# Hand-held electric ring saw

**Who and why**
- Contractors who cut openings in concrete, brick and pipe, often with access from one side only.
- They need a wet saw, with a blade that is an open ring, which cuts deeper than a disc cutter that one person can carry.

**Cutting**
- Goes through a 240 mm wall from one side.
- Rim speed 35 to 45 m/s, as diamond segments need.
- Uses the full 5.5 kW with 200 N of feed from the operator.
- Takes 20 N sideways at the blade's front edge while a cut is started.
- At least 3 L/min of water at the blade.

**Must work with**
- Our power pack: three-phase, 400 V, 5.5 kW. It runs the motor while a 24 V control loop through the saw is closed.
- Site water, up to 7 bar.
- Our transport case, 900 x 260 x 500 mm inside.

**Handling and safety**
- No more than 16 kg with blade, without cable and hose.
- Vibration at either handle below 5 m/s².
- Starts only after two separate hand actions and stops on release. The controls survive a 100 N squeeze.
- A guard over the blade gives way to the work and returns by itself.
- Stands unaided between cuts, blade at least 20 mm off the floor.

**Environment and service**
- Runs in water and abrasive slurry. Live units at least IP55 to IEC 60529.
- A worn blade is changed on site with hand tools in 15 minutes. Blade play can be reset the same way.

**Business**
- 3,000 saws a year.
- Factory cost aim: €1,100 without blade and power pack.
- We build concrete-cutting tools. Assembly is by hand, on one bench and one shift.
- Tooling money is short: a piece gets a costly tool only where a cheap one can't give its shape.

---

## What a 240 mm wall asks of the blade

A blade driven at its centre needs a radius of more than 240 mm, so over 480 mm of diameter before any flange. That is too much to carry. A ring driven at its inner edge can sink past its own middle. I take a 370 mm ring with a 290 mm bore. The first part of the head wider than the cut starts 87.7 mm behind the ring's centre, so the reach is 185 + 87.7 = 272.7 mm. The 33 mm beyond the wall opens about 210 mm of the far face in one plunge.

The core is 2.8 mm thick and the segments cut 4.2 mm. Everything that follows the ring into the wall has to fit that slot.

## Driving a ring that has no hub

The drive wheel sits inside the ring and costs depth: each millimetre of its diameter brings the head a millimetre forward. I keep it at 54 mm, running at 50 mm on the ring's edge.

A toothed edge would not slip, but it would pass every jam to the operator and grind slurry between its teeth. I choose friction. A flat edge at a wet friction of 0.1 passes a tenth of the pressing force. A V of 15 degrees a side passes 0.1 / sin 15 = 0.39 of it.

A bought water-cooled motor gives 5.5 kW at 9,000 rpm. Put straight on the spindle it would turn the ring at 1,550 rpm, or 30 m/s, and its 97 mm behind the rear bearing would make the saw about 270 mm wide. So it lies crosswise behind the head and drives the spindle by a ribbed belt, 50 mm pulley to 38 mm. The ring then turns at 9,000 x 50/38 x 50/290 = 2,040 rpm, or 39.6 m/s. The belt runs in a closed well, whose 25 mm deep walls also carry the head past the motor.

## Pulling the ring into its wheel

Feed pushes the ring away from the wheel, so something must pull it back. Two flanged guide rollers, 40 degrees above and below the wheel, run in a groove in the ring's far face. A spring behind each pushes it toward the ring's centre: 3.5 mm wire, about 51 N/mm, squeezed 8.9 mm, so 450 N. Together they press the ring into the wheel with 2 x 450 x cos 40 = 689 N.

With 200 N of feed, 489 N remain and the V passes 189 N. Full power needs 5,500 W / 31 m/s = 177 N at the bore. Springs of 380 N would pass only 148 N and leave the rest to the trailing flange, which the drive force also loads. The stronger ones cost bearing life and hand force at the knobs. I test grip and bearing life with them.

A screwed knob sets each spring. A pin inside the spring meets the knob after 1 mm, so a jam can't push the ring out of its guides.

## Holding the ring flat

A support roller faces each guide roller across the ring. With the wheel, these pairs give three points that fix the ring's plane. The pairs stand only 25 mm ahead of the wheel's contact, so 20 N at the ring's front becomes 20 x 330 / 25, about 265 N, or some 135 N a pair.

Fixed rollers would need tight casting tolerances and could not follow wear. Each support roller therefore sits on a swinging arm, set by an M6 screw and a lock nut. One turn moves the roller about 0.5 mm.

## Water inside the slot

A hose beside the ring can't follow it into the wall. A hollow disc inside the ring can. Two 1 mm stainless sheets with a 0.8 mm gap make 2.8 mm, which leaves 0.7 mm to each side of the cut. Three outlets throw the water onto the ring. The narrowest place is where the 5 mm inlet opens into the gap: 3.14 x 5 x 0.8 = 12.6 mm². At 3 L/min the water passes it at 4 m/s.

## A guard that moves aside

The upper guard pivots on the head and has two wheels at its nose. The work pushes them, and the guard swings back up to 82 degrees. A tension spring closes it with 8.5 N on a 29 mm lever, or 247 N mm.

## Two hands, parted from the motor

Body, rear grip and front handle form one unit, joined to head and motor by three coil isolators. The front handle is 20 x 1.5 mm stainless tube, bent on one 30 mm radius. The body is two shells of glass-filled polyamide with 2.5 mm walls.

The shells need not be watertight, as each live unit in them is sealed. The trigger switches only the 24 V loop, so a small sealed switch does. The palm lever blocks the trigger until it is pressed.

A rubber foot under the head and a rubber skid under the grip let the saw stand.

## What earns a costly tool at 3,000 a year

The chassis, covers and handle brackets are aluminium die castings with draft and 2.5 to 4 mm walls in the main. Their shapes can't come from stock, and the seats are machined afterwards. The shells, guard, levers and small plastic pieces are injection-moulded.

The cost aim decides the rest. The guard bracket, foot bracket and roller arms are sawn from extruded sections, then milled, bored and drilled, which asks for one section throughout. All four roller units use the same shaft and the same spacer. Rollers and drive wheel are turned from 420 stainless, hardened and ground. The ring core is laser-cut from 450 HB plate and ground. Motor, bearings, seals, belt, switch, valve, isolators and screws are bought.

## Order on the bench

The spindle and its seal go into the chassis first, then its lock and the guide rollers. Water disc, drive wheel and ring follow. The roller cover goes on with its support rollers already built in, then springs, knobs, guards and foot. The body is built separately around the motor, wired and plumbed in the open shell, and bolted to the chassis. Pulleys, belt and belt cover close the saw.

## Check against the brief

- **Depth 240 mm:** met, 272.7 mm.
- **Rim speed:** met at rated motor speed, 39.6 m/s new and 39.6 x 175/185 = 37.5 m/s with the segments worn to the core.
- **Full power at 200 N feed:** not shown. The springs alone secure 189 N against the 177 N needed, but the grip is to be tested, as this rests on a wet friction of 0.1. Below 0.094 the springs must be stronger. The belt's rating at 5.5 kW has to be worked out too.
- **20 N sideways:** to be tested for stiffness. The wheel's share, about 245 N, lifts the ring from the V with only 66 N against 489 N.
- **Water 3 L/min, supply up to 7 bar:** the flow is to be tested, as the inlet has no area to spare. The 7 bar are missed: the valve is rated for 10 bar, but the thin disc isn't made for mains pressure with its outlets plugged. A relief valve in the hose to the disc must open before the sheets bulge; its pressure has to be worked out.
- **Power pack:** the 400 V motor and 24 V loop match. The pack's frequency is to be checked, as 9,000 rpm takes more than 150 Hz.
- **Case:** met, about 780 x 207 x 437 mm as it stands. The guard's wheels are the saw's highest point, so the case lets them rise by 60 mm at most.
- **Mass 16 kg:** the design figure is 13 kg and the pieces add up to an estimated 14.3 kg. Both are within the limit; to be weighed.
- **Vibration:** to be tested. The isolators' rate is still open.
- **Two actions to start, stop on release:** met for the motor, as the palm lever frees the trigger and letting go opens the 24 V loop. How long the ring runs on is to be measured.
- **100 N on the controls:** to be tested.
- **Guard:** missed in a nose-down plunge. The guard opens far enough, but its nose lies 5.5 degrees from dead centre, so the operator must lift it first. Its wheels must sit higher above the pivot, so that the work opens it and no hand goes near the blade; the height has to be worked out, as wheels set too high let the guard's lower front edge reach the wall before them and catch. Its return is to be tested: the spring's 247 N mm stands against an estimated 121 N mm of weight, which leaves 126 N mm for slurry in the pivot. A spring of 4.7 N would leave 15 N mm.
- **Standing:** met, blade 30 mm off the floor. The 4.3 kg motor sits 235 mm behind the line where the 176 mm wide foot touches down, the 0.82 kg ring only 95 mm ahead of it.
- **IP55:** met by the units' ratings; the lowest is the motor's IP55. The life of the roller and spindle seals in slurry is to be tested.
- **Blade change and play:** two knobs, four cover screws, the spindle lock and one wheel screw. The cover has to be eased past a rubber lip of the foot. The time is to be tested. Play is reset with a hex key and the lock nuts.
- **Cost:** not costed. Extruded sections, shared roller parts and bought units serve it. The sum against €1,100 is due before release.
- **3,000 a year:** not shown. One shift of about 1,760 hours a year leaves 35 minutes a saw on one bench. The assembly time has to be worked out; if it is longer, the buyer must be asked for more benches.

To the buyer: the model that follows doesn't yet have the relief valve or the guard's new wheel position. Each of these holds up its release.

design.py (build123d, millimetres) builds the pieces and their assembly, and ends with product, the parts list, where each made piece names the folder of its shop programs. Its other words: bodies: what moves as one, the first standing still; joins: how the copies of a body hold; joints: a tree, each at 0 in the pose drawn; stops: copies that meet at the end of a range; couples: gears, screws, belts and cables; followers: pushed along until they touch; springs: their two ends; cables: drawn only; order: each copy with the way it comes from, and how far; show: about six seconds of the product at work; yearly: how many are made in a year; spec: the ratings, loads, sizes and flows of such a product. Part 1 of 3:

FILE: design.py
"""Hand-held electric ring saw.

Head, body and handle are drawn in the saw's side view: x runs rearward from the ring's centre,
y up, and z out of the ring's plane toward the roller cover. SAW stands that view on the floor.
"""
from functools import cache
from math import acos, atan2, copysign, cos, degrees, hypot, radians, sin, tan

from build123d import *


DRAFT = 1.5
SLOPE = tan(radians(DRAFT))
PITCH = {4: 0.7, 5: 0.8, 6: 1, 8: 1.25, 10: 1.5}
SIDES = (1, -1)
K5 = 0.005  # a journal's interference in its bearing

# Ring
RING_R, CORE_R, BORE_R, CORE_T, KERF = 185, 175, 145, 2.8, 4.2  # the core is ground from 3 mm plate
SEGMENTS, SEGMENT_L, SEGMENT_PHASE, NOTCH_PITCH = 18, 45, 5, 16.5
GULLET_R, GULLET_AT = 12, 184
V_LAND, V_ANGLE = 0.8, 15  # a side: wet, the wedge passes 0.39 of the radial force
GROOVE_R, GROOVE_W, GROOVE_DEPTH = 158, 4, 1.2

# Water disc
DISC_R, DISC_T, WATER_GAP, FIELD_R = 138.5, 1, 0.8, 134  # as thin as the core, 0.7 clear of the kerf on each side
DISC_BEVEL, WELD_D, WELD_DENT, WELD_PITCH = (1.2, 0.45), 4, 0.15, 12
DISC_Z = -DISC_T - WATER_GAP / 2
STRIP_END, STRIP_W, STRIPS = 68, 12, [(-66, 81), (-96, 29), (-96, -29), (-66, -81)]
OUTLETS, OUTLET_W, OUTLET_ARC = (75, 165, 255), 7, [(119, -4), (123, 16), (136, 48)]
DISC_SCREWS = [(x, side * 38) for x in (100, 126) for side in SIDES]
INLET, INLET_D, INLET_BORE, INLET_L = (119, 50), 8, 5, 50

# Drive
DRIVE, WHEEL_R, WHEEL_T, HUB_D = (120, 0), 27, 10, 25
SHAFT_D, SHAFT_HEX, COLLAR_D, DRIVE_BEARING = 17, 14, 23, (17, 47, 14)
DRIVE_BEARINGS_Z, DRIVE_SEAL, SEAL_Z, HUB_TOP, WHEEL_SHIM = (-27, -55), (25, 35, 5), -12.5, -6, 0.5  # the front bearing locates, the rear one floats
CLIP_D, CLIP_T, CLIP_GROOVE = 49.5, 1.75, 1.85
LOCK_ANGLE, LOCK_Z, LOCK_COLLAR, LOCK_D, LOCK_NOSE, LOCK_TRAVEL = -60, -35, (30, 10), 10, 6, 6
LOCK_HUB, LOCK_SEAT, LOCK_LUG, LOCK_RING_AT, LOCK_RING, LOCK_CLIP = 31, 49, (66, 70.5), 29, (7.5, 1.5), (8, 16, 1)  # from the spindle's axis
LOCK_SPRING = dict(wire=1, outer=13, active_coils=5, free_length=26, fitted_length=16)
BELT_Z, RIBS, RIB_PITCH, RIB_DEPTH, BELT_T, PULLEY_W = -66.75, 8, 2.34, 2, 2, 20.5  # ISO 9982 PJ
DRIVEN_D, DRIVER_D, IDLER_D, IDLER_BORE, IDLER_W = 38, 50, 52, 25, 20.6
IDLER_SCREW, IDLER_SPARE, ECCENTRIC, IDLER_SET, IDLER_SHIM = (274, 6), (274, 17), 8, 25, 1.5  # the eccentric suits belts of 583 to 595, in the spare hole 578 to 586
PULLEY_END, PULLEY_HEX_L = BELT_Z - PULLEY_W / 2, 9
MOTOR, MOTOR_D, MOTOR_L, MOTOR_SHAFT, SPIGOT_D, KEY_W = (338, -18), 118, 97, 14, 50, 5
MOTOR_FEET, MOTOR_THREAD = [(48, a) for a in (60, 120, 240, 300)], 12.5  # DIN 332-2 M5 in the shaft's end

# Roller units: x runs outward along a radius of the ring
UNIT_ANGLE, ROLLER_AT, ROLLER_D, ROLLER_W, FLANGE_W, FLANGE_H = 40, 149, 44, 16, 3, 1
AXIS_Z = (ROLLER_D + CORE_T) / 2
ROLLER_BEARING, ROLLER_SEAL, ROLLER_CLIP, ROLLER_COLLAR = (10, 26, 8), (14, 26, 5), (27.2, 1.2, 1.3), (181, 196)
THRUST_BEARING, GUIDE_SEAL = (10, 30, 9), (15, 30, 5)  # an angular-contact bearing takes the flange's thrust
HOUSING_AT, HOUSING_D, LIP_D, ARM_L, LEAD_IN = 166, 32, 21, 42, 0.6
PIVOT_Y, PIVOT_D, PIVOT_L, ARM_FLAT, ARM_STEP = -20, 6, 50, 9.5, (175, -15)
ADJUSTER, ADJUSTER_SEAT, ADJUSTER_BOSS, LOCK_NUT_D, LOCK_NUT_H = (186, 17), 46, 36.5, 17, 14
O_RING_AT, O_RING, NIPPLE_AT = 174, (32, 1.5), 186
GUIDE_SPRING = dict(wire=3.5, outer=24, active_coils=3, free_length=31.9, fitted_length=23)  # 450 N each
KNOB_THREAD, KNOB_PITCH, KNOB_D, KNOB_AT, KNOB_FLOOR, KNOB_SCREW = 36, 1.5, 44, 201, 4, (6, 12)
GUIDE_BORE = KNOB_THREAD - KNOB_PITCH
BARREL_R, POCKET_R, MOUTH, BARREL_END = 28.5, 25.3, 99, 215
GUIDE_POCKET_END = 168.5  # the guide roller runs clear of it with its holder on the limiter

# Chassis and roller cover
WALL, JOINT_Z, RING_ROOM_R, RING_ROOM_Z = 3.5, 4, 189, -3.5
TRAY_Z, BELT_FACE, BELT_RIM, RIM_Z, SEAT_Y, TUBE_R = -25.5, -55, -80, -44, 159, 20.3
MOTOR_FACE = BELT_FACE + 4
TRAY = [(236, 0, 200), (229, 56, 150), (200, 112, 20), (183, 116.5, 6), (147.5, 160.2, 6), (130.5, 160.2, 6), (104, 137, 6), (104, 76, 6), (87.5, 56, 6),
        (87.5, -56, 6), (104, -76, 6), (104, -160.2, 6), (147.5, -160.2, 6), (183, -116.5, 6), (200, -112, 20), (229, -56, 150)]
ARM = [(*DRIVE, 31), (*MOTOR, 67), (285, 38, 22)]
BELT_SCREWS = {(170, 29.5): 100, (322, 42.5): 80, (394.5, -18): 0, (338, -74.5): -90, (200, -41.5): -104}  # place: the way to the wall
BELT_SEAT, BELT_COVER_Z, BELT_WALL, BONDED_WASHER = -85, -88, 2.5, (5.7, 10, 1)  # the screws clamp more than their diameter
GASKET_T, GASKET_GAP = 1.5, 1
WING = [(104, 112, 7), (140, 100, 7), (170, 133, 7), (148, 158.7, 7), (130, 158.7, 7), (104, 137, 7)]
WEB = [(236, 0, 200), (229, 56, 150), (200, 112, 20), (178, 122, 6), (112, 70, 6)]
HOOD = {JOINT_Z: [(87, 0, 50), (93, 27, 12), (130, 37, 40), (262, 54, 7)], 17: [(89, 0, 50), (95, 26, 12), (130, 36, 40), (261, 52.5, 7)], 30: [(113, 0, 70), (117, 24, 6), (140, 29, 40), (252, 39, 7)]}
HOOD_SCOOP, SCOOP_Z, GUSSET_AT = (226, 32, 280, 70), 19, 157
WING_Z, COVER_SEAT, COVER_SCREWS = 38, 11, [(x, side * y) for x, y in ((252.5, 43.5), (131, 149)) for side in SIDES]
BRACKET_X, BRACKET_SCREWS_Z = 141, (-6, -18)

# Guards and foot
GUARD_PIVOT, GUARD_HALF, GUARD_SWING, GUARD_DRAW = (121, 177), 9.5, 82, 68  # full depth takes 80 degrees; the heel stops it a finger's room short of the handle
GUARD = [(-58, 184, 3), (22, 191, 170), (103, 149, 3), (111, 186, 5), (30, 227, 170), (-58, 207, 3)]
GUARD_LIP, LIP_T = [(-50, 184.4, 1), (22, 190.7, 170), (101.5, 149.5, 2), (110, 187.5, 1), (104.5, 191, 1), (94, 159, 3), (23, 196, 150), (-50, 190, 1)], 0.7
NOSE, NOSE_HALF, NOSE_WHEEL_D, NOSE_WHEEL_T, NOSE_HUB, AXLE_D = (-57, 194), 13.5, 40, 11, 6, 8.05
GUARD_EAR = [(104.5, 138.5, 4.5), (118, 150, 3), (129, SEAT_Y, 0), (149, SEAT_Y, 0), (149, 165, 1), (135, 165, 2), (127, 186, 7), (113, 184, 6), (114, 162, 6), (105.5, 157, 2)]
EAR_Z, EAR_GAP, BASE_X, BASE_Y = (-26, 14), 20, 126, 165
SPRING_HOOK, SPRING_ANCHOR, SPRING_Z, BULGE_ANGLE = (81, 172), (109.5, 149), 19.5, -27
GUARD_SPRING = dict(wire=1, outer=11, active_coils=14, free_length=23, fitted_length=36.6)  # 8.5 N shut, 27 N open
BLOCK_AT, BLOCK_SIZE, BLOCK_SCREW_Y, BLOCK_PEG_Y = (104, -143, 22), (36, 34, 15), -147, -136
FOOT_PIN, FOOT_PIN_D, FOOT_PIN_L, FOOT_TOE, FOOT_R = (128, -174), 8.03, 160, (129, -184), 12
FOOT_BORE = 7.2  # the rubber grips the pin and closes over its ends
FOOT_RIBS, FOOT_RIB_T, FLAP_HALF, FOOT_BRACKET_L = (35, 51.5, 66.5, 81), 7, 60, 60
FOOT_BRACKET = [(108, -170, 1), (119, -170, 1), (119, -183, 8), (136, -183, 8), (136, -165, 0.5), (148, -165, 1), (148, -SEAT_Y, 0), (112, -SEAT_Y, 0), (108, -162, 1)]

# Body
SHELL_T, BODY_EDGE, BODY_CROWN, OPENING_R, TONGUE = 2.5, 8, (340, 39, 1600), 68, 3.5
BODY = [(294, -123, 10), (452, -123, 20), (480, -102, 20), (616, -100, 9.2), (616, -81, 9.2), (492, -81, 30), (455, -55, 45), (449, -15, 60), (451, 60, 40), (434, 94, 18), (345, 92, 250), (274, 69, 10), (274, 20, 10), (294, 0, 10)]
CHEEK, CHEEK_CROWN = [(283, 10, 8), (398, -32, 9), (441, 8, 12), (424, 70, 16), (345, 70, 200), (283, 56, 8)], (410, 54, 800)
RELIEF = [(380, -106, 7), (397, -115, 7), (428, -101, 7), (404, -64, 7), (360, -78, 7)]
SEAM, SEAM_DEPTH = [(408, -126, 0.8), (424, -106, 0.8)], 0.6  # a groove in one shell
GRIP, GRIP_HALF, GRIP_EDGE = [(425, 27.8, 14), (575, -12.4, 6), (577, -98, 12.6), (603, -98, 12.6), (600, 8, 25), (425, 82.4, 14)], 16, 12
FIN, FIN_HALF = [(590, -95, 4), (621, -95, 4), (611, -33, 6), (590, -33, 4)], 11
CHIN = [(286, -122, 6), (340, -122, 6), (340, -92, 6), (300, -92, 6), (286, -100, 6)]
GRIP_SKIN, SKIN_T = [(462, 10, 3), (556, -16, 6), (562, 0, 14), (545, 21, 14), (462, 56, 3)], 1.5
SKID = [(450, -125.5, 3), (488, -125.5, 6), (505, -106, 6), (612, -104, 4), (612, -91, 3), (484, -90, 10), (450, -118, 3)]
KEEL_END, KEEL_HALF, SKID_SCREWS = 548, 17, [(585, 8), (510, 22)]
GRIP_SCREW, UPPER_SCREW, LOWER_SCREW, UPPER_PIN, LOWER_PIN = (538, 11), (305, 69), (324, -110), (284, 52), (306, -109)
SHELL_SCREWS, TONGUE_SCREWS = dict.fromkeys([(436, 80), GRIP_SCREW, (584, -8), (606, -90.5), (450, -104)], 19), dict.fromkeys([UPPER_SCREW, LOWER_SCREW], 25)  # place: length
UPPER_TONGUE, LOWER_TONGUE = [(*UPPER_SCREW, 6), (286, 81, 6), (262, 70, 6), (*UPPER_PIN, 6)], [(275, -124, 5), (*LOWER_SCREW, 6), (*LOWER_PIN, 6)]
SHELL_SEAT = 7
PILOTS = {at: length - SHELL_SEAT + 2 for at, length in (SHELL_SCREWS | TONGUE_SCREWS).items()}
TERMINALS, TERMINAL_SIZE, VALVE, CLAMP, MOUNT_Z = (358, 72), (48, 20, 28), (417, 50), (432, -51), -22

# Controls
TRIGGER_AT, TRIGGER_SWING, LOCKOUT_AT, LOCKOUT_SWING, LEVER_HALF, LEVER_PIN = (462, 28), 10, (470, 54), 8, 7, 4
TRIGGER_TAIL, LOCKOUT_TAIL = (-31, 1, 0, 6), (-21, -2, 0, 3)
TRIGGER_WEB = [(-7, 2, 1), (-1, -9, 1), (14, -22, 1), (35.5, -20, 1), (33, -3.2, 0.4), (30.2, -5.2, 0.4), (29.5, -14, 1), (21, -14, 3), (5, 5.5, 6), (-7, 5.5, 1)]
TRIGGER = [(-6, -6.5, 1), (21, -43, 5), (39, -29, 40), (46, -13, 1), (36, -13, 1), (32, -16, 1), (20, -16, 3), (11, -6.5, 2)]
LOCKOUT_WEB = [(-8, -1, 1), (-2, -8, 3), (21.6, -30.9, 0.4), (25, -28.5, 0.4), (14, -13, 2), (14, 2, 1), (0, 5.5, 4), (-8, 2, 1)]
LOCKOUT = [(6.5, -9, 2), (25, -14, 1), (39, -14, 1), (53, -21, 2), (58, -7, 3), (6.5, 9.5, 3)]
REST_STOPS = [(TRIGGER_AT, (-28, 8), 0), (LOCKOUT_AT, (-18, -4), 0)]  # moulded posts
END_STOPS = [(TRIGGER_AT, (-28, -1), TRIGGER_SWING), (LOCKOUT_AT, (-18, 5), -LOCKOUT_SWING)]  # steel pins take the hand
LEVER_SPRING_AT, LEVER_SPRING = (502.5, 15), dict(wire=0.7, outer=8, active_coils=8, free_length=32, fitted_length=25)
SWITCH_AT, PLUNGER_H = (435, 14.5), 7.9

# Handle and vibration mounts
HANDLE = [(310, 90.5, -38), (178, 218, -38), (186, 222, 95), (166, 145, 104), (174, -67, 104), (266, -125, 104), (266, -125, TONGUE)]
HANDLE_D, HANDLE_WALL, HANDLE_BEND, SLEEVE_D, SLEEVE_BARE = 20, 1.5, 30, 27, (46, 44)
HANDLE_BOLTS, CROSS_SCREW_Z = (9, 26), 15
HANDLE_EARTH = (292, 63)
MOUNT_D, MOUNT_L = 22, 38
UPPER_MOUNT, LOWER_MOUNT, REAR_MOUNT = (252, 92, -9), (229, -85, 7), (96, -45)
UPPER_BRACKET, UPPER_FLOOR = [(240, 60, 4), (268, 66, 4), (300, 82, 4), (320, 96, 5), (296, 120, 6), (UPPER_MOUNT[0] - 0.3, 106, 5), (UPPER_MOUNT[0] - 0.3, 80, 6)], -30
LOWER_BRACKET, LOWER_TOP, UPRIGHT_T = [(212, -135, 5), (*HANDLE[-1][:2], 15), (230, -103, 5), (219, -106, 5)], 29, 6.2
LEG = [(0, -12, 2), (18, -12, 2), (18, -7, 2), (7.5, -7, 2), (7.5, 7, 2), (18, 7, 2), (18, 12, 2), (0, 12, 2)]
END_COVER_R, END_COVER_Z, END_BEVEL, END_COVER_SCREWS = 66, (42, 60), (9, 7), [(46, a) for a in (90, 220, 320)]

TILT = -10
HEIGHT = FOOT_R - FOOT_TOE[0] * sin(radians(TILT)) - FOOT_TOE[1] * cos(radians(TILT))
SAW = Pos(0, 0, HEIGHT) * Rot(TILT, 0, 0) * Plane.YZ.location


# ---------------------------------------------------------------- features that many pieces use

def polar(radius, angle, about=(0, 0)):
    return about[0] + radius * cos(radians(angle)), about[1] + radius * sin(radians(angle))


def facing(at, way):
    """The place at a point, with z along a direction."""
    return Plane(at, z_dir=way).location


def symmetric(half):
    """The corners of an upper half, completed below the x axis."""
    return half + [(x, -y, r) for x, y, r in reversed(half) if y]


def outline(corners, inset=0):
    """A face through anticlockwise corners (x, y, radius), drawn in by inset."""
    ends, edges = [], []
    for a, b, c in zip(corners[-1:] + corners, corners, corners[1:] + corners[:1]):
        into, out = (Vector(b[:2]) - a[:2]).normalized(), (Vector(c[:2]) - b[:2]).normalized()
        turn = atan2(into.cross(out).Z, into.dot(out))
        point = Vector(b[:2]) + Vector(0, 0, 1).cross(into + out).normalized() * inset / cos(turn / 2)
        reach = b[2] and max(b[2] - inset * copysign(1, turn), 0.4) * abs(tan(turn / 2))
        ends.append((point - into * reach, point + out * reach))
        edges += [Edge.make_tangent_arc(ends[-1][0], into, ends[-1][1])] if reach else []
    return Face(Wire(edges + [Edge.make_line(a[1], b[0]) for a, b in zip(ends, ends[1:] + ends[:1])]))


def hull(circles, inset=0):
    """The face that a taut band round anticlockwise circles (x, y, radius) encloses; a negative radius lies outside it."""
    runs = []
    for a, b in zip(circles, circles[1:] + circles[:1]):
        side = degrees(atan2(b[1] - a[1], b[0] - a[0]) - acos((a[2] - b[2]) / hypot(b[0] - a[0], b[1] - a[1])))
        runs.append(Edge.make_line(polar(a[2] - inset, side, a), polar(b[2] - inset, side, b)))
    return Face(Wire(runs + [Edge.make_tangent_arc(a @ 1, a % 1, b @ 0) for a, b in zip(runs, runs[1:] + runs[:1])]))


def oblong(x0, y0, x1, y1, radius, inset=0):
    return outline([(x0, y0, radius), (x1, y0, radius), (x1, y1, radius), (x0, y1, radius)], inset)


def prism(face, z0, z1):
    return Solid.extrude(face.moved(Pos(0, 0, z0)), (0, 0, z1 - z0))


def pad(face, z0, z1, edge=0, crown=None, draft=DRAFT):
    """A drafted extrusion from z0 to z1 with a rounded far edge. crown (x, radius) curves that end along x."""
    high = abs(z1 - z0)
    solid = Solid.extrude_taper(face if face.normal_at().Z > 0 else -face, (0, 0, high + bool(crown)), draft)
    if crown:
        solid = solid.intersect(Solid.make_cylinder(crown[1], 600, Plane((crown[0], -300, high - crown[1]), x_dir=(0, 0, -1), z_dir=(0, 1, 0)))).solid()
    if edge:
        solid = solid.fillet(edge, max(solid.faces(), key=lambda f: f.normal_at().Z).edges())
    return (solid if z1 > z0 else solid.mirror(Plane.XY)).moved(Pos(0, 0, z0))


def both_ways(face, half, edge=0):
    """A pad drafted to both sides of z = 0."""
    return pad(face, 0, half, edge) + pad(face, 0, -half, edge)


def post(at, d, z0, z1, draft=DRAFT):
    """A round boss, d across at z0, drafted toward z1; a negative draft makes a well."""
    high = abs(z1 - z0)
    return Solid.make_cone(d / 2, d / 2 - high * tan(radians(draft)), high, Plane((at[0], at[1], z0), z_dir=(0, 0, z1 - z0)))


def rod(d, z0, z1, at=(0, 0)):
    return Solid.make_cylinder(d / 2, abs(z1 - z0), Plane((at[0], at[1], min(z0, z1))))


def turned(profile):
    """A solid of revolution about z through points (diameter, z)."""
    return Solid.revolve(Face(Wire.make_polygon([(d / 2, 0, z) for d, z in profile])), 360, Axis.Z)


def hexagon(flats, z0, z1):
    return prism(Face(Wire.make_polygon([polar(flats / 2 / cos(radians(30)), 60 * k) for k in range(6)])), z0, z1)


def drilled(at, along, d, depth, **more):
    return dict(at=tuple(at), along=tuple(along), d=d, depth=depth, **more)


def tapped(at, along, size, depth):
    return drilled(at, along, round(size - PITCH[size] + 0.01, 1), depth + 2 * PITCH[size], tap=size, tap_depth=depth)


def cut_holes(holes):
    """Takes drilled, reamed and tapped holes out of the piece being built."""
    for h in holes:
        cuts = [rod(h.get("ream", h["d"]), -1, h["depth"])]
        cuts += [rod(h["tap"], -1, h["tap_depth"])] if "tap" in h else []
        cuts += [turned([(0, -1), (h["countersink"] + 2, -1), (0, h["countersink"] / 2)])] if "countersink" in h else []
        add([facing(h["at"], h["along"]) * cut for cut in cuts], mode=Mode.SUBTRACT)


def unit(side):
    """The frame of the upper (1) or lower (-1) roller unit."""
    return Rot(0, 0, side * UNIT_ANGLE)


def in_unit(side, x, y, z):
    return (unit(side) * Pos(x, side * y, z)).position


def roller_axis(side, z):
    """The frame of a roller's axis: its z is the distance from the ring's centre."""
    return unit(side) * Pos(0, 0, z) * Plane.YZ.location * Rot(0, 0, 90 - 90 * side)


def twice(*solids):
    """Features drawn for the upper roller unit, with their mirror images on the lower one."""
    upper = [unit(1) * s for s in solids]
    return upper + [s.mirror(Plane.XZ) for s in upper]


def barrel(radius, end):
    """A trough round a support roller's axis, open toward the ring."""
    lean = radians(DRAFT)
    y, z = radius * cos(lean), AXIS_Z + radius * sin(lean)
    foot = y + (z - JOINT_Z + 9) * SLOPE
    arch = Edge.make_three_point_arc((0, y, z), (0, 0, AXIS_Z + radius), (0, -y, z))
    legs = Wire.make_polygon([(0, -y, z), (0, -foot, JOINT_Z - 9), (0, foot, JOINT_Z - 9), (0, y, z)], close=False)
    trough = Solid.extrude(Face(Wire([arch, *legs.edges()])), (end + 1, 0, 0))
    return trough.intersect(pad(oblong(MOUTH - 15, -40, end, 40, 3), JOINT_Z - 9, 60)).solid()


# ---------------------------------------------------------------- ring and water disc

def core_outline():
    with BuildSketch() as plate:
        Circle(CORE_R)
        with PolarLocations(GULLET_AT, SEGMENTS, SEGMENT_PHASE + 180 / SEGMENTS):
            Circle(GULLET_R, mode=Mode.SUBTRACT)
    return plate.sketch.face()


V_LENGTH = (CORE_T - V_LAND) / 2 / tan(radians(V_ANGLE))


def make_ring_core():
    bore, heel, half = 2 * BORE_R, 2 * (BORE_R + V_LENGTH), CORE_T / 2
    with BuildPart() as core:
        extrude(core_outline(), half, both=True)
        add(turned([(0, half), (heel, half), (bore, V_LAND / 2), (bore, -V_LAND / 2), (heel, -half), (0, -half)]), mode=Mode.SUBTRACT)
        with BuildSketch(Plane.XY.offset(-half)):  # guide groove
            Circle(GROOVE_R + GROOVE_W)
            Circle(GROOVE_R, mode=Mode.SUBTRACT)
        extrude(amount=GROOVE_DEPTH, mode=Mode.SUBTRACT)
    return core.part


def make_segment():
    with BuildPart() as segment:
        with BuildSketch():
            Rectangle(RING_R, SEGMENT_L, align=(Align.MIN, Align.CENTER))
            Circle(RING_R, mode=Mode.INTERSECT)
            Circle(CORE_R, mode=Mode.SUBTRACT)
            with Locations((RING_R, 0)), GridLocations(0, NOTCH_PITCH, 1, 2):
                SlotOverall(11, 5, mode=Mode.SUBTRACT)
        extrude(amount=KERF / 2, both=True)
    return segment.part

DISC_NOTCH = WHEEL_R + 1.5


def outlet_arc(angle):
    return Edge.make_three_point_arc(*(polar(r, angle + a) for r, a in OUTLET_ARC))

def disc_outline(outlets=()):
    with BuildSketch() as disc:
        Circle(DISC_R)
        with Locations(DRIVE):
            Circle(DISC_NOTCH, mode=Mode.SUBTRACT)
        for angle in outlets:
            arc = outlet_arc(angle)
            sector = Face(Wire.make_polygon([(0, 0), polar(200, angle), polar(200, angle + 60)]))
            add(sector - Face(Wire.make_circle(arc.radius + OUTLET_W / 2 - 0.5, Plane(arc.arc_center))), mode=Mode.SUBTRACT)
    return disc.sketch.face()


@cache
def disc_field(inset):
    """The raised water room of the front sheet, less its sunk weld strips and the screw land."""
    grow, top = inset + WATER_GAP, WATER_GAP
    with BuildSketch() as sunk:
        for x, y in STRIPS:
            with Locations(((x + STRIP_END) / 2, y)):
                SlotOverall(STRIP_END - x + 2 * inset, STRIP_W + 2 * inset)
        for angle in OUTLETS:
            SlotArc(outlet_arc(angle), OUTLET_W + 2 * grow)
        add(oblong(88, -43.5, 150, 43.5, 10, -grow))
    field = post((0, 0), 2 * (FIELD_R - inset), 0, top, 45)
    return field.cut(*(pad(face, top, 0, draft=45) for face in sunk.sketch.faces()))


def disc_holes():
    return [rod(5.5, -5, 5, at) for at in DISC_SCREWS]


def make_disc_front():
    with BuildPart() as sheet:
        add([rod(2 * DISC_R + 2, 0, DISC_T), Pos(0, 0, DISC_T) * disc_field(0)])
        add(disc_field(DISC_T * tan(radians(22.5))), mode=Mode.SUBTRACT)
        add(prism(disc_outline(OUTLETS), -1, 5), mode=Mode.INTERSECT)
        add(disc_holes(), mode=Mode.SUBTRACT)
        with BuildSketch(Plane.XY.offset(DISC_T)):  # the spot welds' dents
            for x, y in STRIPS:
                with Locations(((x + STRIP_END) / 2, y)), GridLocations(WELD_PITCH, 0, (STRIP_END - x) // WELD_PITCH, 1):
                    Circle(WELD_D / 2)
        extrude(amount=-WELD_DENT, mode=Mode.SUBTRACT)
    return sheet.part


DISC_LEAD = [(2 * (DISC_R - DISC_BEVEL[0]), 0), (2 * DISC_R, DISC_BEVEL[1])]


def make_disc_back():  # its bevel leads the disc into the kerf
    with BuildPart() as sheet:
        add(turned([(0, 0), *DISC_LEAD, (2 * DISC_R, DISC_T), (0, DISC_T)]))
        add(rod(2 * DISC_NOTCH, -1, 2, DRIVE), mode=Mode.SUBTRACT)
        add(disc_holes() + [rod(INLET_BORE, -1, 2, INLET)], mode=Mode.SUBTRACT)
    return sheet.part


INLET_PROFILE = [(INLET_D - 1, INLET_L), (INLET_D, INLET_L - 1), (INLET_D, 0)]


def make_inlet():  # goes 18.5 deep into an 8 mm push-in fitting
    with BuildPart() as inlet:
        add(turned([(INLET_BORE, INLET_L), *INLET_PROFILE, (INLET_BORE, 0)]))
    return inlet.part


# ---------------------------------------------------------------- drive

WHEEL_BACK = DRIVE_BEARINGS_Z[0] + DRIVE_BEARING[2]
HUB_END = WHEEL_BACK + WHEEL_SHIM  # the shim is picked to put the groove in the ring's plane
WHEEL_TIP = 2 * (BORE_R - DRIVE[0])
WHEEL_ROOT = WHEEL_TIP - 4  # room for the V to wear
WHEEL_MOUTH = V_LAND / 2 + (WHEEL_R - WHEEL_TIP / 2) * tan(radians(V_ANGLE))
WHEEL_GROOVE = [(2 * WHEEL_R, WHEEL_MOUTH), (WHEEL_TIP, V_LAND / 2), (WHEEL_ROOT, V_LAND / 2), (WHEEL_ROOT, -V_LAND / 2), (WHEEL_TIP, -V_LAND / 2), (2 * WHEEL_R, -WHEEL_MOUTH)]
HEX_HOLE = SHAFT_HEX + 0.1


def make_drive_wheel():
    half, d = WHEEL_T / 2, 2 * WHEEL_R
    with BuildPart() as wheel:
        add(turned([(0, half), (d - 2, half), (d, half - 1), *WHEEL_GROOVE, (d, 1 - half), (d - 2, -half), (HUB_D, -half), (HUB_D, HUB_END + 1), (HUB_D - 2, HUB_END), (0, HUB_END)]))
        add([rod(SHAFT_D + 0.04, HUB_END, -half + 1), hexagon(HEX_HOLE, -half, half)], mode=Mode.SUBTRACT)
    return wheel.part


SHAFT_ENDS = (WHEEL_T / 2 - 0.5, PULLEY_END + 0.5)
SHAFT_SHOULDERS = (-WHEEL_T / 2, PULLEY_END + PULLEY_HEX_L + 1)
SHAFT_COLLAR = (DRIVE_BEARINGS_Z[0], DRIVE_BEARINGS_Z[1] + DRIVE_BEARING[2])
SHAFT_THREAD = 16
LOCK_BAND = [LOCK_Z + side * LOCK_COLLAR[1] / 2 for side in SIDES]
LOCK = Pos(*DRIVE, LOCK_Z) * Rot(0, 0, LOCK_ANGLE) * Plane.YZ.location  # its z runs outward from the spindle's axis
LOCK_WAY = Vector(polar(1, LOCK_ANGLE))


def lock_hole():
    return drilled(LOCK_WAY * LOCK_COLLAR[0] / 2 + (0, 0, LOCK_Z), -LOCK_WAY, LOCK_NOSE + 0.5, LOCK_COLLAR[0] + 1)


def make_drive_shaft():
    with BuildPart() as shaft:
        add([rod(SHAFT_D + K5, *SHAFT_SHOULDERS), rod(COLLAR_D, *SHAFT_COLLAR), rod(LOCK_COLLAR[0], *LOCK_BAND), hexagon(SHAFT_HEX, *SHAFT_ENDS)])
        cut_holes([tapped((0, 0, z), (0, 0, -way), 8, SHAFT_THREAD) for z, way in zip(SHAFT_ENDS, SIDES)] + [lock_hole()])
    return shaft.part


LOCK_TIP, LOCK_HEAD, BUTTON_D, LOCK_PIN_D = LOCK_COLLAR[0] / 2 + 1.5, LOCK_LUG[1] + LOCK_TRAVEL, 15, LOCK_D - 0.06
LOCK_PROFILE = [(LOCK_NOSE - 1, LOCK_TIP), (LOCK_NOSE, LOCK_TIP + 0.5), (LOCK_NOSE, LOCK_TIP + 6), (LOCK_PIN_D - 1, LOCK_TIP + 6), (LOCK_PIN_D, LOCK_TIP + 6.5),
                (LOCK_PIN_D, LOCK_HEAD), (BUTTON_D, LOCK_HEAD), (BUTTON_D, LOCK_HEAD + 3), (BUTTON_D - 2, LOCK_HEAD + 4)]
LOCK_GROOVES = [(LOCK_RING[0], LOCK_RING_AT, 2), (LOCK_CLIP[0], LOCK_LUG[0] - 1.1, 1.1)]  # diameter, place, width: O-ring and DIN 6799 clip


def make_lock_button():  # pressed into the spindle's cross hole, it holds the spindle while the wheel's screw is turned
    with BuildPart() as button:
        add(turned([(0, LOCK_TIP), *LOCK_PROFILE, (0, LOCK_PROFILE[-1][1])]))
        add([Pos(0, 0, z) * sleeve_of(d, BUTTON_D, wide) for d, z, wide in LOCK_GROOVES], mode=Mode.SUBTRACT)
    return button.part


RIB_ZS = [BELT_Z + (k - (RIBS - 1) / 2) * RIB_PITCH for k in range(RIBS)]
RIB_ROOT = 0.5
RIB_MOUTH = RIB_ROOT / 2 + RIB_DEPTH * tan(radians(20))
PULLEY_FACE = PULLEY_END + PULLEY_W


def pulley_blank(d):
    grooves = [p for z in RIB_ZS for p in ((d, z - RIB_MOUTH), (d - 2 * RIB_DEPTH, z - RIB_ROOT / 2), (d - 2 * RIB_DEPTH, z + RIB_ROOT / 2), (d, z + RIB_MOUTH))]
    return turned([(0, PULLEY_END), (d, PULLEY_END), *grooves, (d, PULLEY_FACE), (0, PULLEY_FACE)])


def make_drive_pulley():
    with BuildPart() as pulley:
        add([pulley_blank(DRIVEN_D), rod(COLLAR_D, PULLEY_FACE, DRIVE_BEARINGS_Z[1])])
        add([rod(SHAFT_D + 0.04, PULLEY_END + PULLEY_HEX_L, 0), hexagon(HEX_HOLE, PULLEY_END, PULLEY_FACE)], mode=Mode.SUBTRACT)
    return pulley.part


KEYWAY_W, KEYWAY_TO = KEY_W + 0.07, MOTOR_SHAFT / 2 + 2.3


def make_motor_pulley():
    with BuildPart() as pulley:
        add(pulley_blank(DRIVER_D))
        add([rod(MOTOR_SHAFT + 0.02, PULLEY_END, 0), prism(oblong(0, -KEYWAY_W / 2, KEYWAY_TO, KEYWAY_W / 2, 0), PULLEY_END, 0)], mode=Mode.SUBTRACT)  # DIN 6885 keyway, D10
    return pulley.part


IDLER, IDLER_L = polar(ECCENTRIC, IDLER_SET, IDLER_SCREW), IDLER_SHIM + IDLER_W
ECCENTRIC_PROFILE = [(IDLER_BORE - 1, 0.5), (IDLER_BORE - 0.05, 1), (IDLER_BORE - 0.05, IDLER_L), (31, IDLER_L), (31, IDLER_L + 3)]


def eccentric_holes():
    """The screw's hole, and one for a pin spanner."""
    top = ECCENTRIC_PROFILE[-1][1]
    return [drilled((-ECCENTRIC, 0, top), (0, 0, -1), 6.6, top + 1), drilled((8, 0, top), (0, 0, -1), 4, 6)]


def make_eccentric():
    with BuildPart() as bush:
        add(turned([(0, ECCENTRIC_PROFILE[0][1]), *ECCENTRIC_PROFILE, (0, ECCENTRIC_PROFILE[-1][1])]))
        cut_holes(eccentric_holes())
    return bush.part


def make_belt():  # ribs left off
    wheels = [(*DRIVE, DRIVEN_D / 2), (*MOTOR, DRIVER_D / 2), (*IDLER, -IDLER_D / 2 - BELT_T)]  # the idler presses on the back of the slack run
    with BuildPart() as belt:
        extrude(Pos(0, 0, BELT_Z) * (hull(wheels, -BELT_T) - hull(wheels)), RIBS * RIB_PITCH / 2, both=True)
    return belt.part


# ---------------------------------------------------------------- roller units, along z from the ring's centre

ROLLER_END, ROLLER_BORE = ROLLER_AT + ROLLER_W, ROLLER_BEARING[0] + 0.04
SUPPORT_BEARING_AT, THRUST_BEARING_AT = ROLLER_COLLAR[0] - ROLLER_BEARING[2], ROLLER_COLLAR[0] - THRUST_BEARING[2]
BEARINGS_END = ROLLER_COLLAR[1] + ROLLER_BEARING[2]
ROLLER_SEAT, THRUST_SEAT = ROLLER_BEARING[1], THRUST_BEARING[1] - 0.01  # H7, which the outer rings slide into, and M7
HUB_LEAD = (1.2, 1.5)  # a taper for the seal's lip: less in diameter, and length
ROLLER_GROOVES, ROLLER_GROOVE_W = (ROLLER_AT + 4, ROLLER_END - 6), 2  # slurry grooves


def roller(tread, hub_d, hub_end):
    hub = [(hub_d, ROLLER_END), (hub_d, hub_end - HUB_LEAD[1]), (hub_d - HUB_LEAD[0], hub_end), (ROLLER_BORE, hub_end)]
    with BuildPart() as wheel:
        add(turned([(ROLLER_BORE, ROLLER_AT), (ROLLER_D - 1, ROLLER_AT), (ROLLER_D, ROLLER_AT + 0.5), *tread, (ROLLER_D, ROLLER_END - 0.5), (ROLLER_D - 1, ROLLER_END), *hub]))
    return wheel.part


def make_support_roller():
    tread = [(d, z + dz) for z in ROLLER_GROOVES for d, dz in ((ROLLER_D, 0), (ROLLER_D - 3, 0), (ROLLER_D - 3, ROLLER_GROOVE_W), (ROLLER_D, ROLLER_GROOVE_W))]
    return roller(tread, ROLLER_SEAL[0], SUPPORT_BEARING_AT)


def make_guide_roller():
    top = ROLLER_D + 2 * FLANGE_H
    return roller([(ROLLER_D, GROOVE_R), (top, GROOVE_R), (top, GROOVE_R + FLANGE_W), (ROLLER_D, GROOVE_R + FLANGE_W)], GUIDE_SEAL[0], THRUST_BEARING_AT)


SHAFT_TIP, SHAFT_STEP, JOURNAL_D, NUT_PITCH = ROLLER_AT - 13, ROLLER_AT - 4.2, ROLLER_BEARING[0] + K5, 1  # the thin nut stands 0.4 to 0.8 proud of the step
CENTRE_D, RELIEF_D, RELIEF_W, SOCKET, SOCKET_L, PILOT_L = 5, 6.3, 2, 4.1, 4, 5
ROLLER_SHAFT_PROFILE = [(6.6, SHAFT_TIP), (8, SHAFT_TIP + 0.7), (8, SHAFT_STEP), (JOURNAL_D - 1, SHAFT_STEP), (JOURNAL_D, SHAFT_STEP + 0.5), (JOURNAL_D, ROLLER_COLLAR[0]), (14, ROLLER_COLLAR[0]),
                        (14, ROLLER_COLLAR[1]), (JOURNAL_D, ROLLER_COLLAR[1]), (JOURNAL_D, BEARINGS_END - 0.5), (JOURNAL_D - 1, BEARINGS_END)]


def make_roller_shaft():  # a 4 mm key in its tip holds it while the nuts are turned
    with BuildPart() as shaft:
        add(turned([(0, SHAFT_TIP + CENTRE_D / 2), (CENTRE_D, SHAFT_TIP), *ROLLER_SHAFT_PROFILE, (0, BEARINGS_END)]))
        add(sleeve_of(RELIEF_D, 9, RELIEF_W).moved(Pos(0, 0, SHAFT_STEP - RELIEF_W)), mode=Mode.SUBTRACT)
        add([rod(SOCKET + 0.1, SHAFT_TIP, SHAFT_TIP + PILOT_L), hexagon(SOCKET, SHAFT_TIP, SHAFT_TIP + SOCKET_L)], mode=Mode.SUBTRACT)
    return shaft.part


SPACER = (22, ROLLER_BEARING[1] - 0.2, ROLLER_COLLAR[1] - ROLLER_COLLAR[0] - 0.1)  # bore, outside, length


def make_bearing_spacer():  # between the outer rings: it pushes the rear one home, so that the balls take no fitting force
    with BuildPart() as spacer:
        add(sleeve_of(*SPACER))
    return spacer.part


def bearing_pocket(seats):
    """Blind, so that no slurry gets behind the seal; it is packed with grease."""
    return turned([(0, HOUSING_AT), *seats, (LIP_D, seats[-1][1]), (LIP_D, BEARINGS_END + 1), (0, BEARINGS_END + 1)])


ARM_SEATS = [(ROLLER_SEAT + 2 * LEAD_IN, HOUSING_AT), (ROLLER_SEAT, HOUSING_AT + LEAD_IN), (ROLLER_SEAT, BEARINGS_END)]
CLIP_AT = SUPPORT_BEARING_AT - ROLLER_CLIP[2]


def arm_section():
    with BuildSketch() as section:
        add(hull([(PIVOT_Y, 0, 4.8), (0, 0, HOUSING_D / 2)]))
        add(oblong(5, -ARM_FLAT, 21, ARM_FLAT, 1.5))
    return section.sketch.face()


def arm_holes():
    return [drilled((PIVOT_Y, 0, HOUSING_AT + ARM_L), (0, 0, -1), 5.8, HOUSING_AT + ARM_L - ARM_STEP[0] + 2, ream=PIVOT_D + 0.03)]


def make_support_arm():  # it swings between two lugs of the cover
    with BuildPart() as arm:
        add(prism(arm_section(), HOUSING_AT, HOUSING_AT + ARM_L))
        add(prism(oblong(-30, -20, ARM_STEP[1], 20, 0), HOUSING_AT, ARM_STEP[0]), mode=Mode.SUBTRACT)
        add([bearing_pocket(ARM_SEATS), rod(ROLLER_CLIP[0], CLIP_AT, SUPPORT_BEARING_AT)], mode=Mode.SUBTRACT)  # DIN 472 groove
        cut_holes(arm_holes())
    return arm.part


LOCK_NUT_PROFILE = [(11, 0), (11, 3), (LOCK_NUT_D - 1, 3), (LOCK_NUT_D, 3.5), (LOCK_NUT_D, LOCK_NUT_H - 1), (LOCK_NUT_D - 2, LOCK_NUT_H)]


def make_lock_nut():
    with BuildPart() as nut:
        add(turned([(6, 0), *LOCK_NUT_PROFILE, (6, LOCK_NUT_H)]))
    return nut.part


HOLDER_END, HOLDER_D, HOLDER_STEP, HOLDER_TAIL = BEARINGS_END + 4, GUIDE_BORE - 0.05, KNOB_AT - 1.5, 29.5
SPRING_END = HOLDER_END + GUIDE_SPRING["fitted_length"]
THRUST_WASHER, LIMITER_D, LIMITER_END, O_RING_GROOVE, LIMITER_THREAD = (17, 30, 1), 16, SPRING_END, 2, 11
FLOOR_AT = SPRING_END + THRUST_WASHER[2]
HOLDER_SEATS = [(THRUST_SEAT + LEAD_IN, HOUSING_AT), (THRUST_SEAT, HOUSING_AT + LEAD_IN), (THRUST_SEAT, ROLLER_COLLAR[0]),
                (ROLLER_SEAT + LEAD_IN, ROLLER_COLLAR[0]), (ROLLER_SEAT, ROLLER_COLLAR[0] + LEAD_IN), (ROLLER_SEAT, BEARINGS_END + 0.5)]  # the rear bearing takes no thrust
HOLDER_BACK = [(LIMITER_D - 2, LIMITER_END), (LIMITER_D, LIMITER_END - 1), (LIMITER_D, HOLDER_END), (HOLDER_TAIL - 1, HOLDER_END), (HOLDER_TAIL, HOLDER_END - 0.5),
               (HOLDER_TAIL, HOLDER_STEP), (HOLDER_D - 1, HOLDER_STEP), (HOLDER_D, HOLDER_STEP - 0.5)]


def make_guide_holder():  # after 1 mm the pin inside the spring meets the knob, so that a jam can't throw the ring out
    with BuildPart() as holder:
        add(turned([(0, LIMITER_END), *HOLDER_BACK, (HOLDER_D, HOUSING_AT), (0, HOUSING_AT)]))
        add([bearing_pocket(HOLDER_SEATS), Pos(0, 0, O_RING_AT) * sleeve_of(O_RING[0], KNOB_THREAD, O_RING_GROOVE)], mode=Mode.SUBTRACT)
        cut_holes([tapped((0, 0, LIMITER_END), (0, 0, -1), 5, LIMITER_THREAD)])
    return holder.part


TUBE_END, KNOB_END, KNOB_BORE, KNOB_HOLE, KNOB_RELIEF = BARREL_END - 1, FLOOR_AT + KNOB_FLOOR, THRUST_WASHER[1] + 0.2, KNOB_SCREW[0] + 0.6, (33.8, 3)
KNOB_TRAVEL = LIMITER_END + KNOB_SCREW[1] - KNOB_END  # the head of the holder's screw then takes the spring's last 97 N off the ring, and keeps the knob on
FLUTES, FLUTE_D, FLUTE_AT = 6, 12, 25
KNOB_PROFILE = [(KNOB_THREAD - 2, KNOB_AT), (KNOB_THREAD, KNOB_AT + 1), (KNOB_THREAD, TUBE_END - KNOB_RELIEF[1]), (KNOB_RELIEF[0], TUBE_END - KNOB_RELIEF[1]), (KNOB_RELIEF[0], TUBE_END), (KNOB_D, TUBE_END), (KNOB_D, KNOB_END - 2), (KNOB_D - 4, KNOB_END)]


def make_tension_knob():  # grease from the nipple reaches its thread and overflows through its middle hole
    with BuildPart() as knob:
        add(turned([(KNOB_HOLE, FLOOR_AT), (KNOB_BORE, FLOOR_AT), (KNOB_BORE, KNOB_AT), *KNOB_PROFILE, (KNOB_HOLE, KNOB_END)]))
        with BuildSketch(Plane.XY.offset(TUBE_END)), PolarLocations(FLUTE_AT, FLUTES):
            Circle(FLUTE_D / 2)
        extrude(amount=KNOB_END - TUBE_END, mode=Mode.SUBTRACT)
    return knob.part


# ---------------------------------------------------------------- chassis and covers

STOCK, SLIDE_ANGLE, TUBE_MOUTH, NIPPLE_Z = 0.5, 45, 43, -AXIS_Z - TUBE_R - 3
GATE_FLAT, EARTH, SEAL_END, GUIDE_MOUTH = 66.2, (270, 34), SEAL_Z + DRIVE_SEAL[2], (38, GUIDE_POCKET_END - 2)
SPINDLE_CORE = [(0, BELT_FACE - 1), (49.6, BELT_FACE - 1), (46.4, BELT_FACE + 2), (45, WHEEL_BACK - STOCK), (36.8, WHEEL_BACK - STOCK), (33.8, WHEEL_BACK + 2),
                (33.4, SEAL_END - STOCK), (28.3, SEAL_END - STOCK), (28, HUB_TOP), (0, HUB_TOP)]  # its cones remain as the seats' lead-ins
LEAN = Vector(cos(radians(DRAFT)), 0, sin(radians(DRAFT)))
UPPER_STUD = Vector(UPPER_MOUNT) - LEAN * MOUNT_L


def block_screw(side):
    """Where a guard block's screw enters the cover (1) or chassis (-1), square to the drafted wall."""
    z = side * BLOCK_AT[2]
    return Vector(BLOCK_AT[0] + abs(z - JOINT_Z) * SLOPE, BLOCK_SCREW_Y, z), Vector(LEAN.X, 0, -side * LEAN.Z)


def block_holes(side):
    """The screw's thread, and the hole for the peg that keeps the block from turning into the ring."""
    at, along = block_screw(side)
    return [tapped(at, along, 4, 10), drilled((at.X, BLOCK_PEG_Y, at.Z), along, 4.2, 5)]


def chassis_steps():
    """Where the chassis stands back from its joint face: round the ring, round the motor, and at the mount's seat."""
    ramp = Face(Wire.make_polygon([(259, -100, JOINT_Z), (268, -100, RIM_Z), (430, -100, RIM_Z), (430, -100, JOINT_Z)]))
    seat = Face(Wire.make_polygon([(UPPER_STUD.X + (UPPER_STUD.Z - z) * SLOPE + dx, UPPER_STUD.Y - 14, z) for dx, z in ((0, JOINT_Z), (0, TRAY_Z + 3), (9, TRAY_Z + 3), (12, JOINT_Z))]))
    return [post((0, 0), 2 * RING_ROOM_R, RING_ROOM_Z, JOINT_Z, -5), Solid.extrude(ramp, (0, 200, 0)), Solid.extrude(seat, (0, 28, 0))]


def guide_tube():
    profile = [(0, HOUSING_AT), (2 * TUBE_R, HOUSING_AT), (2 * TUBE_R, KNOB_AT - 5), (TUBE_MOUTH, KNOB_AT - 2), (TUBE_MOUTH, TUBE_END + STOCK), (0, TUBE_END + STOCK)]
    return Pos(0, 0, -AXIS_Z) * Plane.YZ.location * turned(profile)


def belt_rim(wall):
    return hull(ARM, (JOINT_Z - BELT_RIM) * SLOPE + wall)

def belt_well():
    """The belt runs between walls of the chassis, which carry the head's bending past the motor."""
    return pad(belt_rim(3), BELT_RIM, BELT_FACE, 0.8).cut(*(pad(hull([(*at, 6.5), (*polar(7, angle, at), 7.5)]), BELT_FACE, BELT_RIM) for at, angle in BELT_SCREWS.items()))


def lock_pad(start, end, z0, z1, half=8.5):
    return Pos(DRIVE) * Rot(0, 0, LOCK_ANGLE) * pad(oblong(start, -half, end, half, 1), z0, z1, draft=1)


@cache
def chassis_form():
    """The chassis casting before it is hollowed."""
    shroud = barrel(BARREL_R, GUIDE_POCKET_END + WALL).mirror(Plane.XY)
    with BuildPart() as form:
        add(twice(shroud))
        add(pad(outline(TRAY), JOINT_Z, BELT_FACE), mode=Mode.INTERSECT)
        add([pad(outline(TRAY), JOINT_Z, TRAY_Z, 4), pad(hull(ARM), JOINT_Z, BELT_RIM)])
        add([lock_pad(*span, TRAY_Z + 1, LOCK_Z - 8.5) for span in ((DRIVE_BEARING[1] / 2, LOCK_SEAT), LOCK_LUG)])
        add(twice(guide_tube(), post((NIPPLE_AT, 0), 10, -AXIS_Z - 10, NIPPLE_Z)))
        add(pad(oblong(204, UPPER_STUD.Y - 12, UPPER_STUD.X + 2, UPPER_STUD.Y + 8, 2), JOINT_Z, TRAY_Z + 3))
        add(pad(oblong(BLOCK_AT[0], BLOCK_SCREW_Y - 5, 120, BLOCK_SCREW_Y + 5, 2), JOINT_Z, TRAY_Z - 1))
        add([belt_well(), *chassis_steps()], mode=Mode.SUBTRACT)
        add([post(at, 10, BELT_RIM, BELT_RIM - GASKET_GAP, 3) for at in BELT_SCREWS])
        add(Pos(MOTOR) * Rot(0, 0, -SLIDE_ANGLE) * pad(oblong(58, -24.5, GATE_FLAT, 24.5, 1), RIM_Z, RIM_Z - 4, draft=1))
        add(Pos(DRIVE) * turned(SPINDLE_CORE), mode=Mode.SUBTRACT)
        add([post(MOTOR, SPIGOT_D - 2, MOTOR_FACE + STOCK, BELT_FACE - 1, -3), *(post(at, 5, -16, BELT_FACE, -1.3) for at in COVER_SCREWS)], mode=Mode.SUBTRACT)
        add([post(at, 3.6, BELT_RIM - GASKET_GAP, BELT_RIM + 11) for at in BELT_SCREWS], mode=Mode.SUBTRACT)
    return form.part


def tube_cores():
    """The slides that core the guide tubes stand square to each other."""
    axis = Pos(NIPPLE_AT, 0, -AXIS_Z) * Rot(0, 0, SLIDE_ANGLE - UNIT_ANGLE) * Plane.YZ.location
    core = axis * post((-0.5, 0), 30.6, 31, -23, 0.8)
    shank = (axis * post((-2.5, 0), TUBE_MOUTH + 2, 25, 200, -1)).split(Plane.YZ.offset(TUBE_END + STOCK))
    return twice(core + shank)


@cache
def chassis_casting():
    floor = TRAY_Z + WALL
    hub = Pos(DRIVE) * turned([(0, MOTOR_FACE), (56.5, MOTOR_FACE), (55, WHEEL_BACK + 2), (44, HUB_TOP), (0, HUB_TOP)])
    bosses = [hub.fuse(pad(oblong(80, -40, 131.5, 40, 2), MOTOR_FACE, floor), pad(oblong(80, -9, 100, 9, 2), MOTOR_FACE, WHEEL_BACK), lock_pad(20, LOCK_HUB + 0.3, MOTOR_FACE, floor - 3))]
    bosses += [post(EARTH, 10, MOTOR_FACE, RIM_Z), pad(hull([(*IDLER_SCREW, 5.2), (*IDLER_SPARE, 5.2)]), MOTOR_FACE, RIM_Z)]
    bosses += [post(at, 13, MOTOR_FACE if at[0] > 200 else floor, JOINT_Z, 1.2) - post(at, 4.8, JOINT_Z, -12, 2) for at in COVER_SCREWS]
    bosses += [pad(oblong(122, side * SEAT_Y - 7, 150, side * SEAT_Y + 7, 2), floor, JOINT_Z) for side in SIDES]
    bosses += [pad(oblong(100, BLOCK_SCREW_Y - 4, 118, BLOCK_SCREW_Y + 4, 2), floor, floor + 4), pad(oblong(210, UPPER_STUD.Y - 17, 225, UPPER_STUD.Y, 2), floor - 1, JOINT_Z)]
    with BuildPart() as room:
        add([pad(outline(TRAY, WALL), JOINT_Z, floor, 1), pad(hull(ARM, WALL), JOINT_Z, MOTOR_FACE + STOCK, 2)])
        add(bosses + twice(guide_tube()), mode=Mode.SUBTRACT)
        add(pad(outline([(254, -90, 2), (259, -90, 2), (259, 70, 2), (247, 70, 2), (247, 46.7, 0.5), (254, 46.7, 0.5)]), MOTOR_FACE - 1, JOINT_Z, draft=1), mode=Mode.SUBTRACT)  # keeps slurry from the motor
        add(twice(barrel(POCKET_R, GUIDE_POCKET_END).mirror(Plane.XY)))
        add([lock_pad(LOCK_HUB, LOCK_SEAT - 3.5, floor + 1, LOCK_Z - 5.5, 5.8), *(post(at, 6.5, MOTOR_FACE + 1, BELT_RIM + 16) for at in BELT_SCREWS)])
    with BuildPart() as casting:
        add(chassis_form())
        add([room.part, *tube_cores()], mode=Mode.SUBTRACT)
        add([post(at, 11, floor, DISC_Z + STOCK, 1.2) - post(at, 4, DISC_Z + STOCK, floor + 4, 2) for at in DISC_SCREWS])
    return casting.part


def chassis_holes():
    down, up = (0, 0, -1), (0, 0, 1)
    holes = [tapped((*at, JOINT_Z), down, 6, 15) for at in COVER_SCREWS] + [tapped((*at, DISC_Z), down, 5, 11.5) for at in DISC_SCREWS] + [tapped((*EARTH, RIM_Z), down, 4, 8.5)]
    holes += [tapped((*at, BELT_RIM - GASKET_GAP), up, 5, 11) for at in BELT_SCREWS] + [tapped((*at, BELT_FACE), up, 6, 14) for at in (IDLER_SCREW, IDLER_SPARE)]
    holes.append(drilled(LOCK_WAY * LOCK_LUG[1] + (*DRIVE, LOCK_Z), -LOCK_WAY, LOCK_D - 0.2, LOCK_LUG[1] - LOCK_TIP, ream=LOCK_D))
    holes += [drilled((*polar(*at, MOTOR), BELT_FACE), up, 6.6, 6) for at in MOTOR_FEET] + [drilled((*INLET, TRAY_Z), up, INLET_D + 2, 6)]
    holes += [tapped((BRACKET_X, side * SEAT_Y, z), (0, -side, 0), 5, 9) for side in SIDES for z in BRACKET_SCREWS_Z]
    holes += [tapped(in_unit(side, NIPPLE_AT, 0, NIPPLE_Z), up, 6, 9) for side in SIDES]
    return holes + block_holes(-1) + [tapped(UPPER_STUD, -LEAN, 6, 10)]


def make_chassis():
    bore = [(0, BELT_FACE - 1), (DRIVE_BEARING[1], BELT_FACE - 1), (DRIVE_BEARING[1], WHEEL_BACK), (DRIVE_SEAL[1], WHEEL_BACK), (DRIVE_SEAL[1], SEAL_END), (0, SEAL_END)]
    mouth, start = GUIDE_MOUTH  # leads the holder's O-ring in
    tube = [(0, start), GUIDE_MOUTH, (GUIDE_BORE, start + (mouth - GUIDE_BORE) / 2 * tan(radians(60))), (GUIDE_BORE, KNOB_AT - 1), (KNOB_THREAD, KNOB_AT - 1), (KNOB_THREAD, TUBE_END), (TUBE_MOUTH + 3, TUBE_END), (TUBE_MOUTH + 3, TUBE_END + 3), (0, TUBE_END + 3)]
    with BuildPart() as chassis:
        add(chassis_casting())
        add([rod(MOTOR_D + 2, MOTOR_FACE, MOTOR_FACE + 9, MOTOR), rod(SPIGOT_D, BELT_FACE, MOTOR_FACE, MOTOR), *(rod(12, DISC_Z, 0, at) for at in DISC_SCREWS)], mode=Mode.SUBTRACT)
        add([Pos(DRIVE) * turned(bore), rod(CLIP_D, DRIVE_BEARINGS_Z[0], DRIVE_BEARINGS_Z[0] - CLIP_GROOVE, DRIVE)], mode=Mode.SUBTRACT)  # DIN 472 groove
        add([roller_axis(side, -AXIS_Z) * turned(tube) for side in SIDES], mode=Mode.SUBTRACT)
        add([prism(oblong(90, side * (SEAT_Y + 1) - 1, 152, side * (SEAT_Y + 1) + 1, 0), TRAY_Z, JOINT_Z) for side in SIDES], mode=Mode.SUBTRACT)
        cut_holes(chassis_holes())
        peg = block_holes(-1)[1]
        add(facing(peg["at"], peg["along"]) * Pos(0, 0, peg["depth"]) * turned([(0, 0), (peg["d"], 0), (0, 0.3 * peg["d"])]), mode=Mode.SUBTRACT)  # the drill's point
    return chassis.part


def hood(inset):
    levels = [outline(symmetric(corners)[::-1], inset).moved(Pos(0, 0, z - inset * (z - JOINT_Z) / (max(HOOD) - JOINT_Z))) for z, corners in HOOD.items()]
    return Solid.make_loft([face.outer_wire() for face in levels], ruled=True)
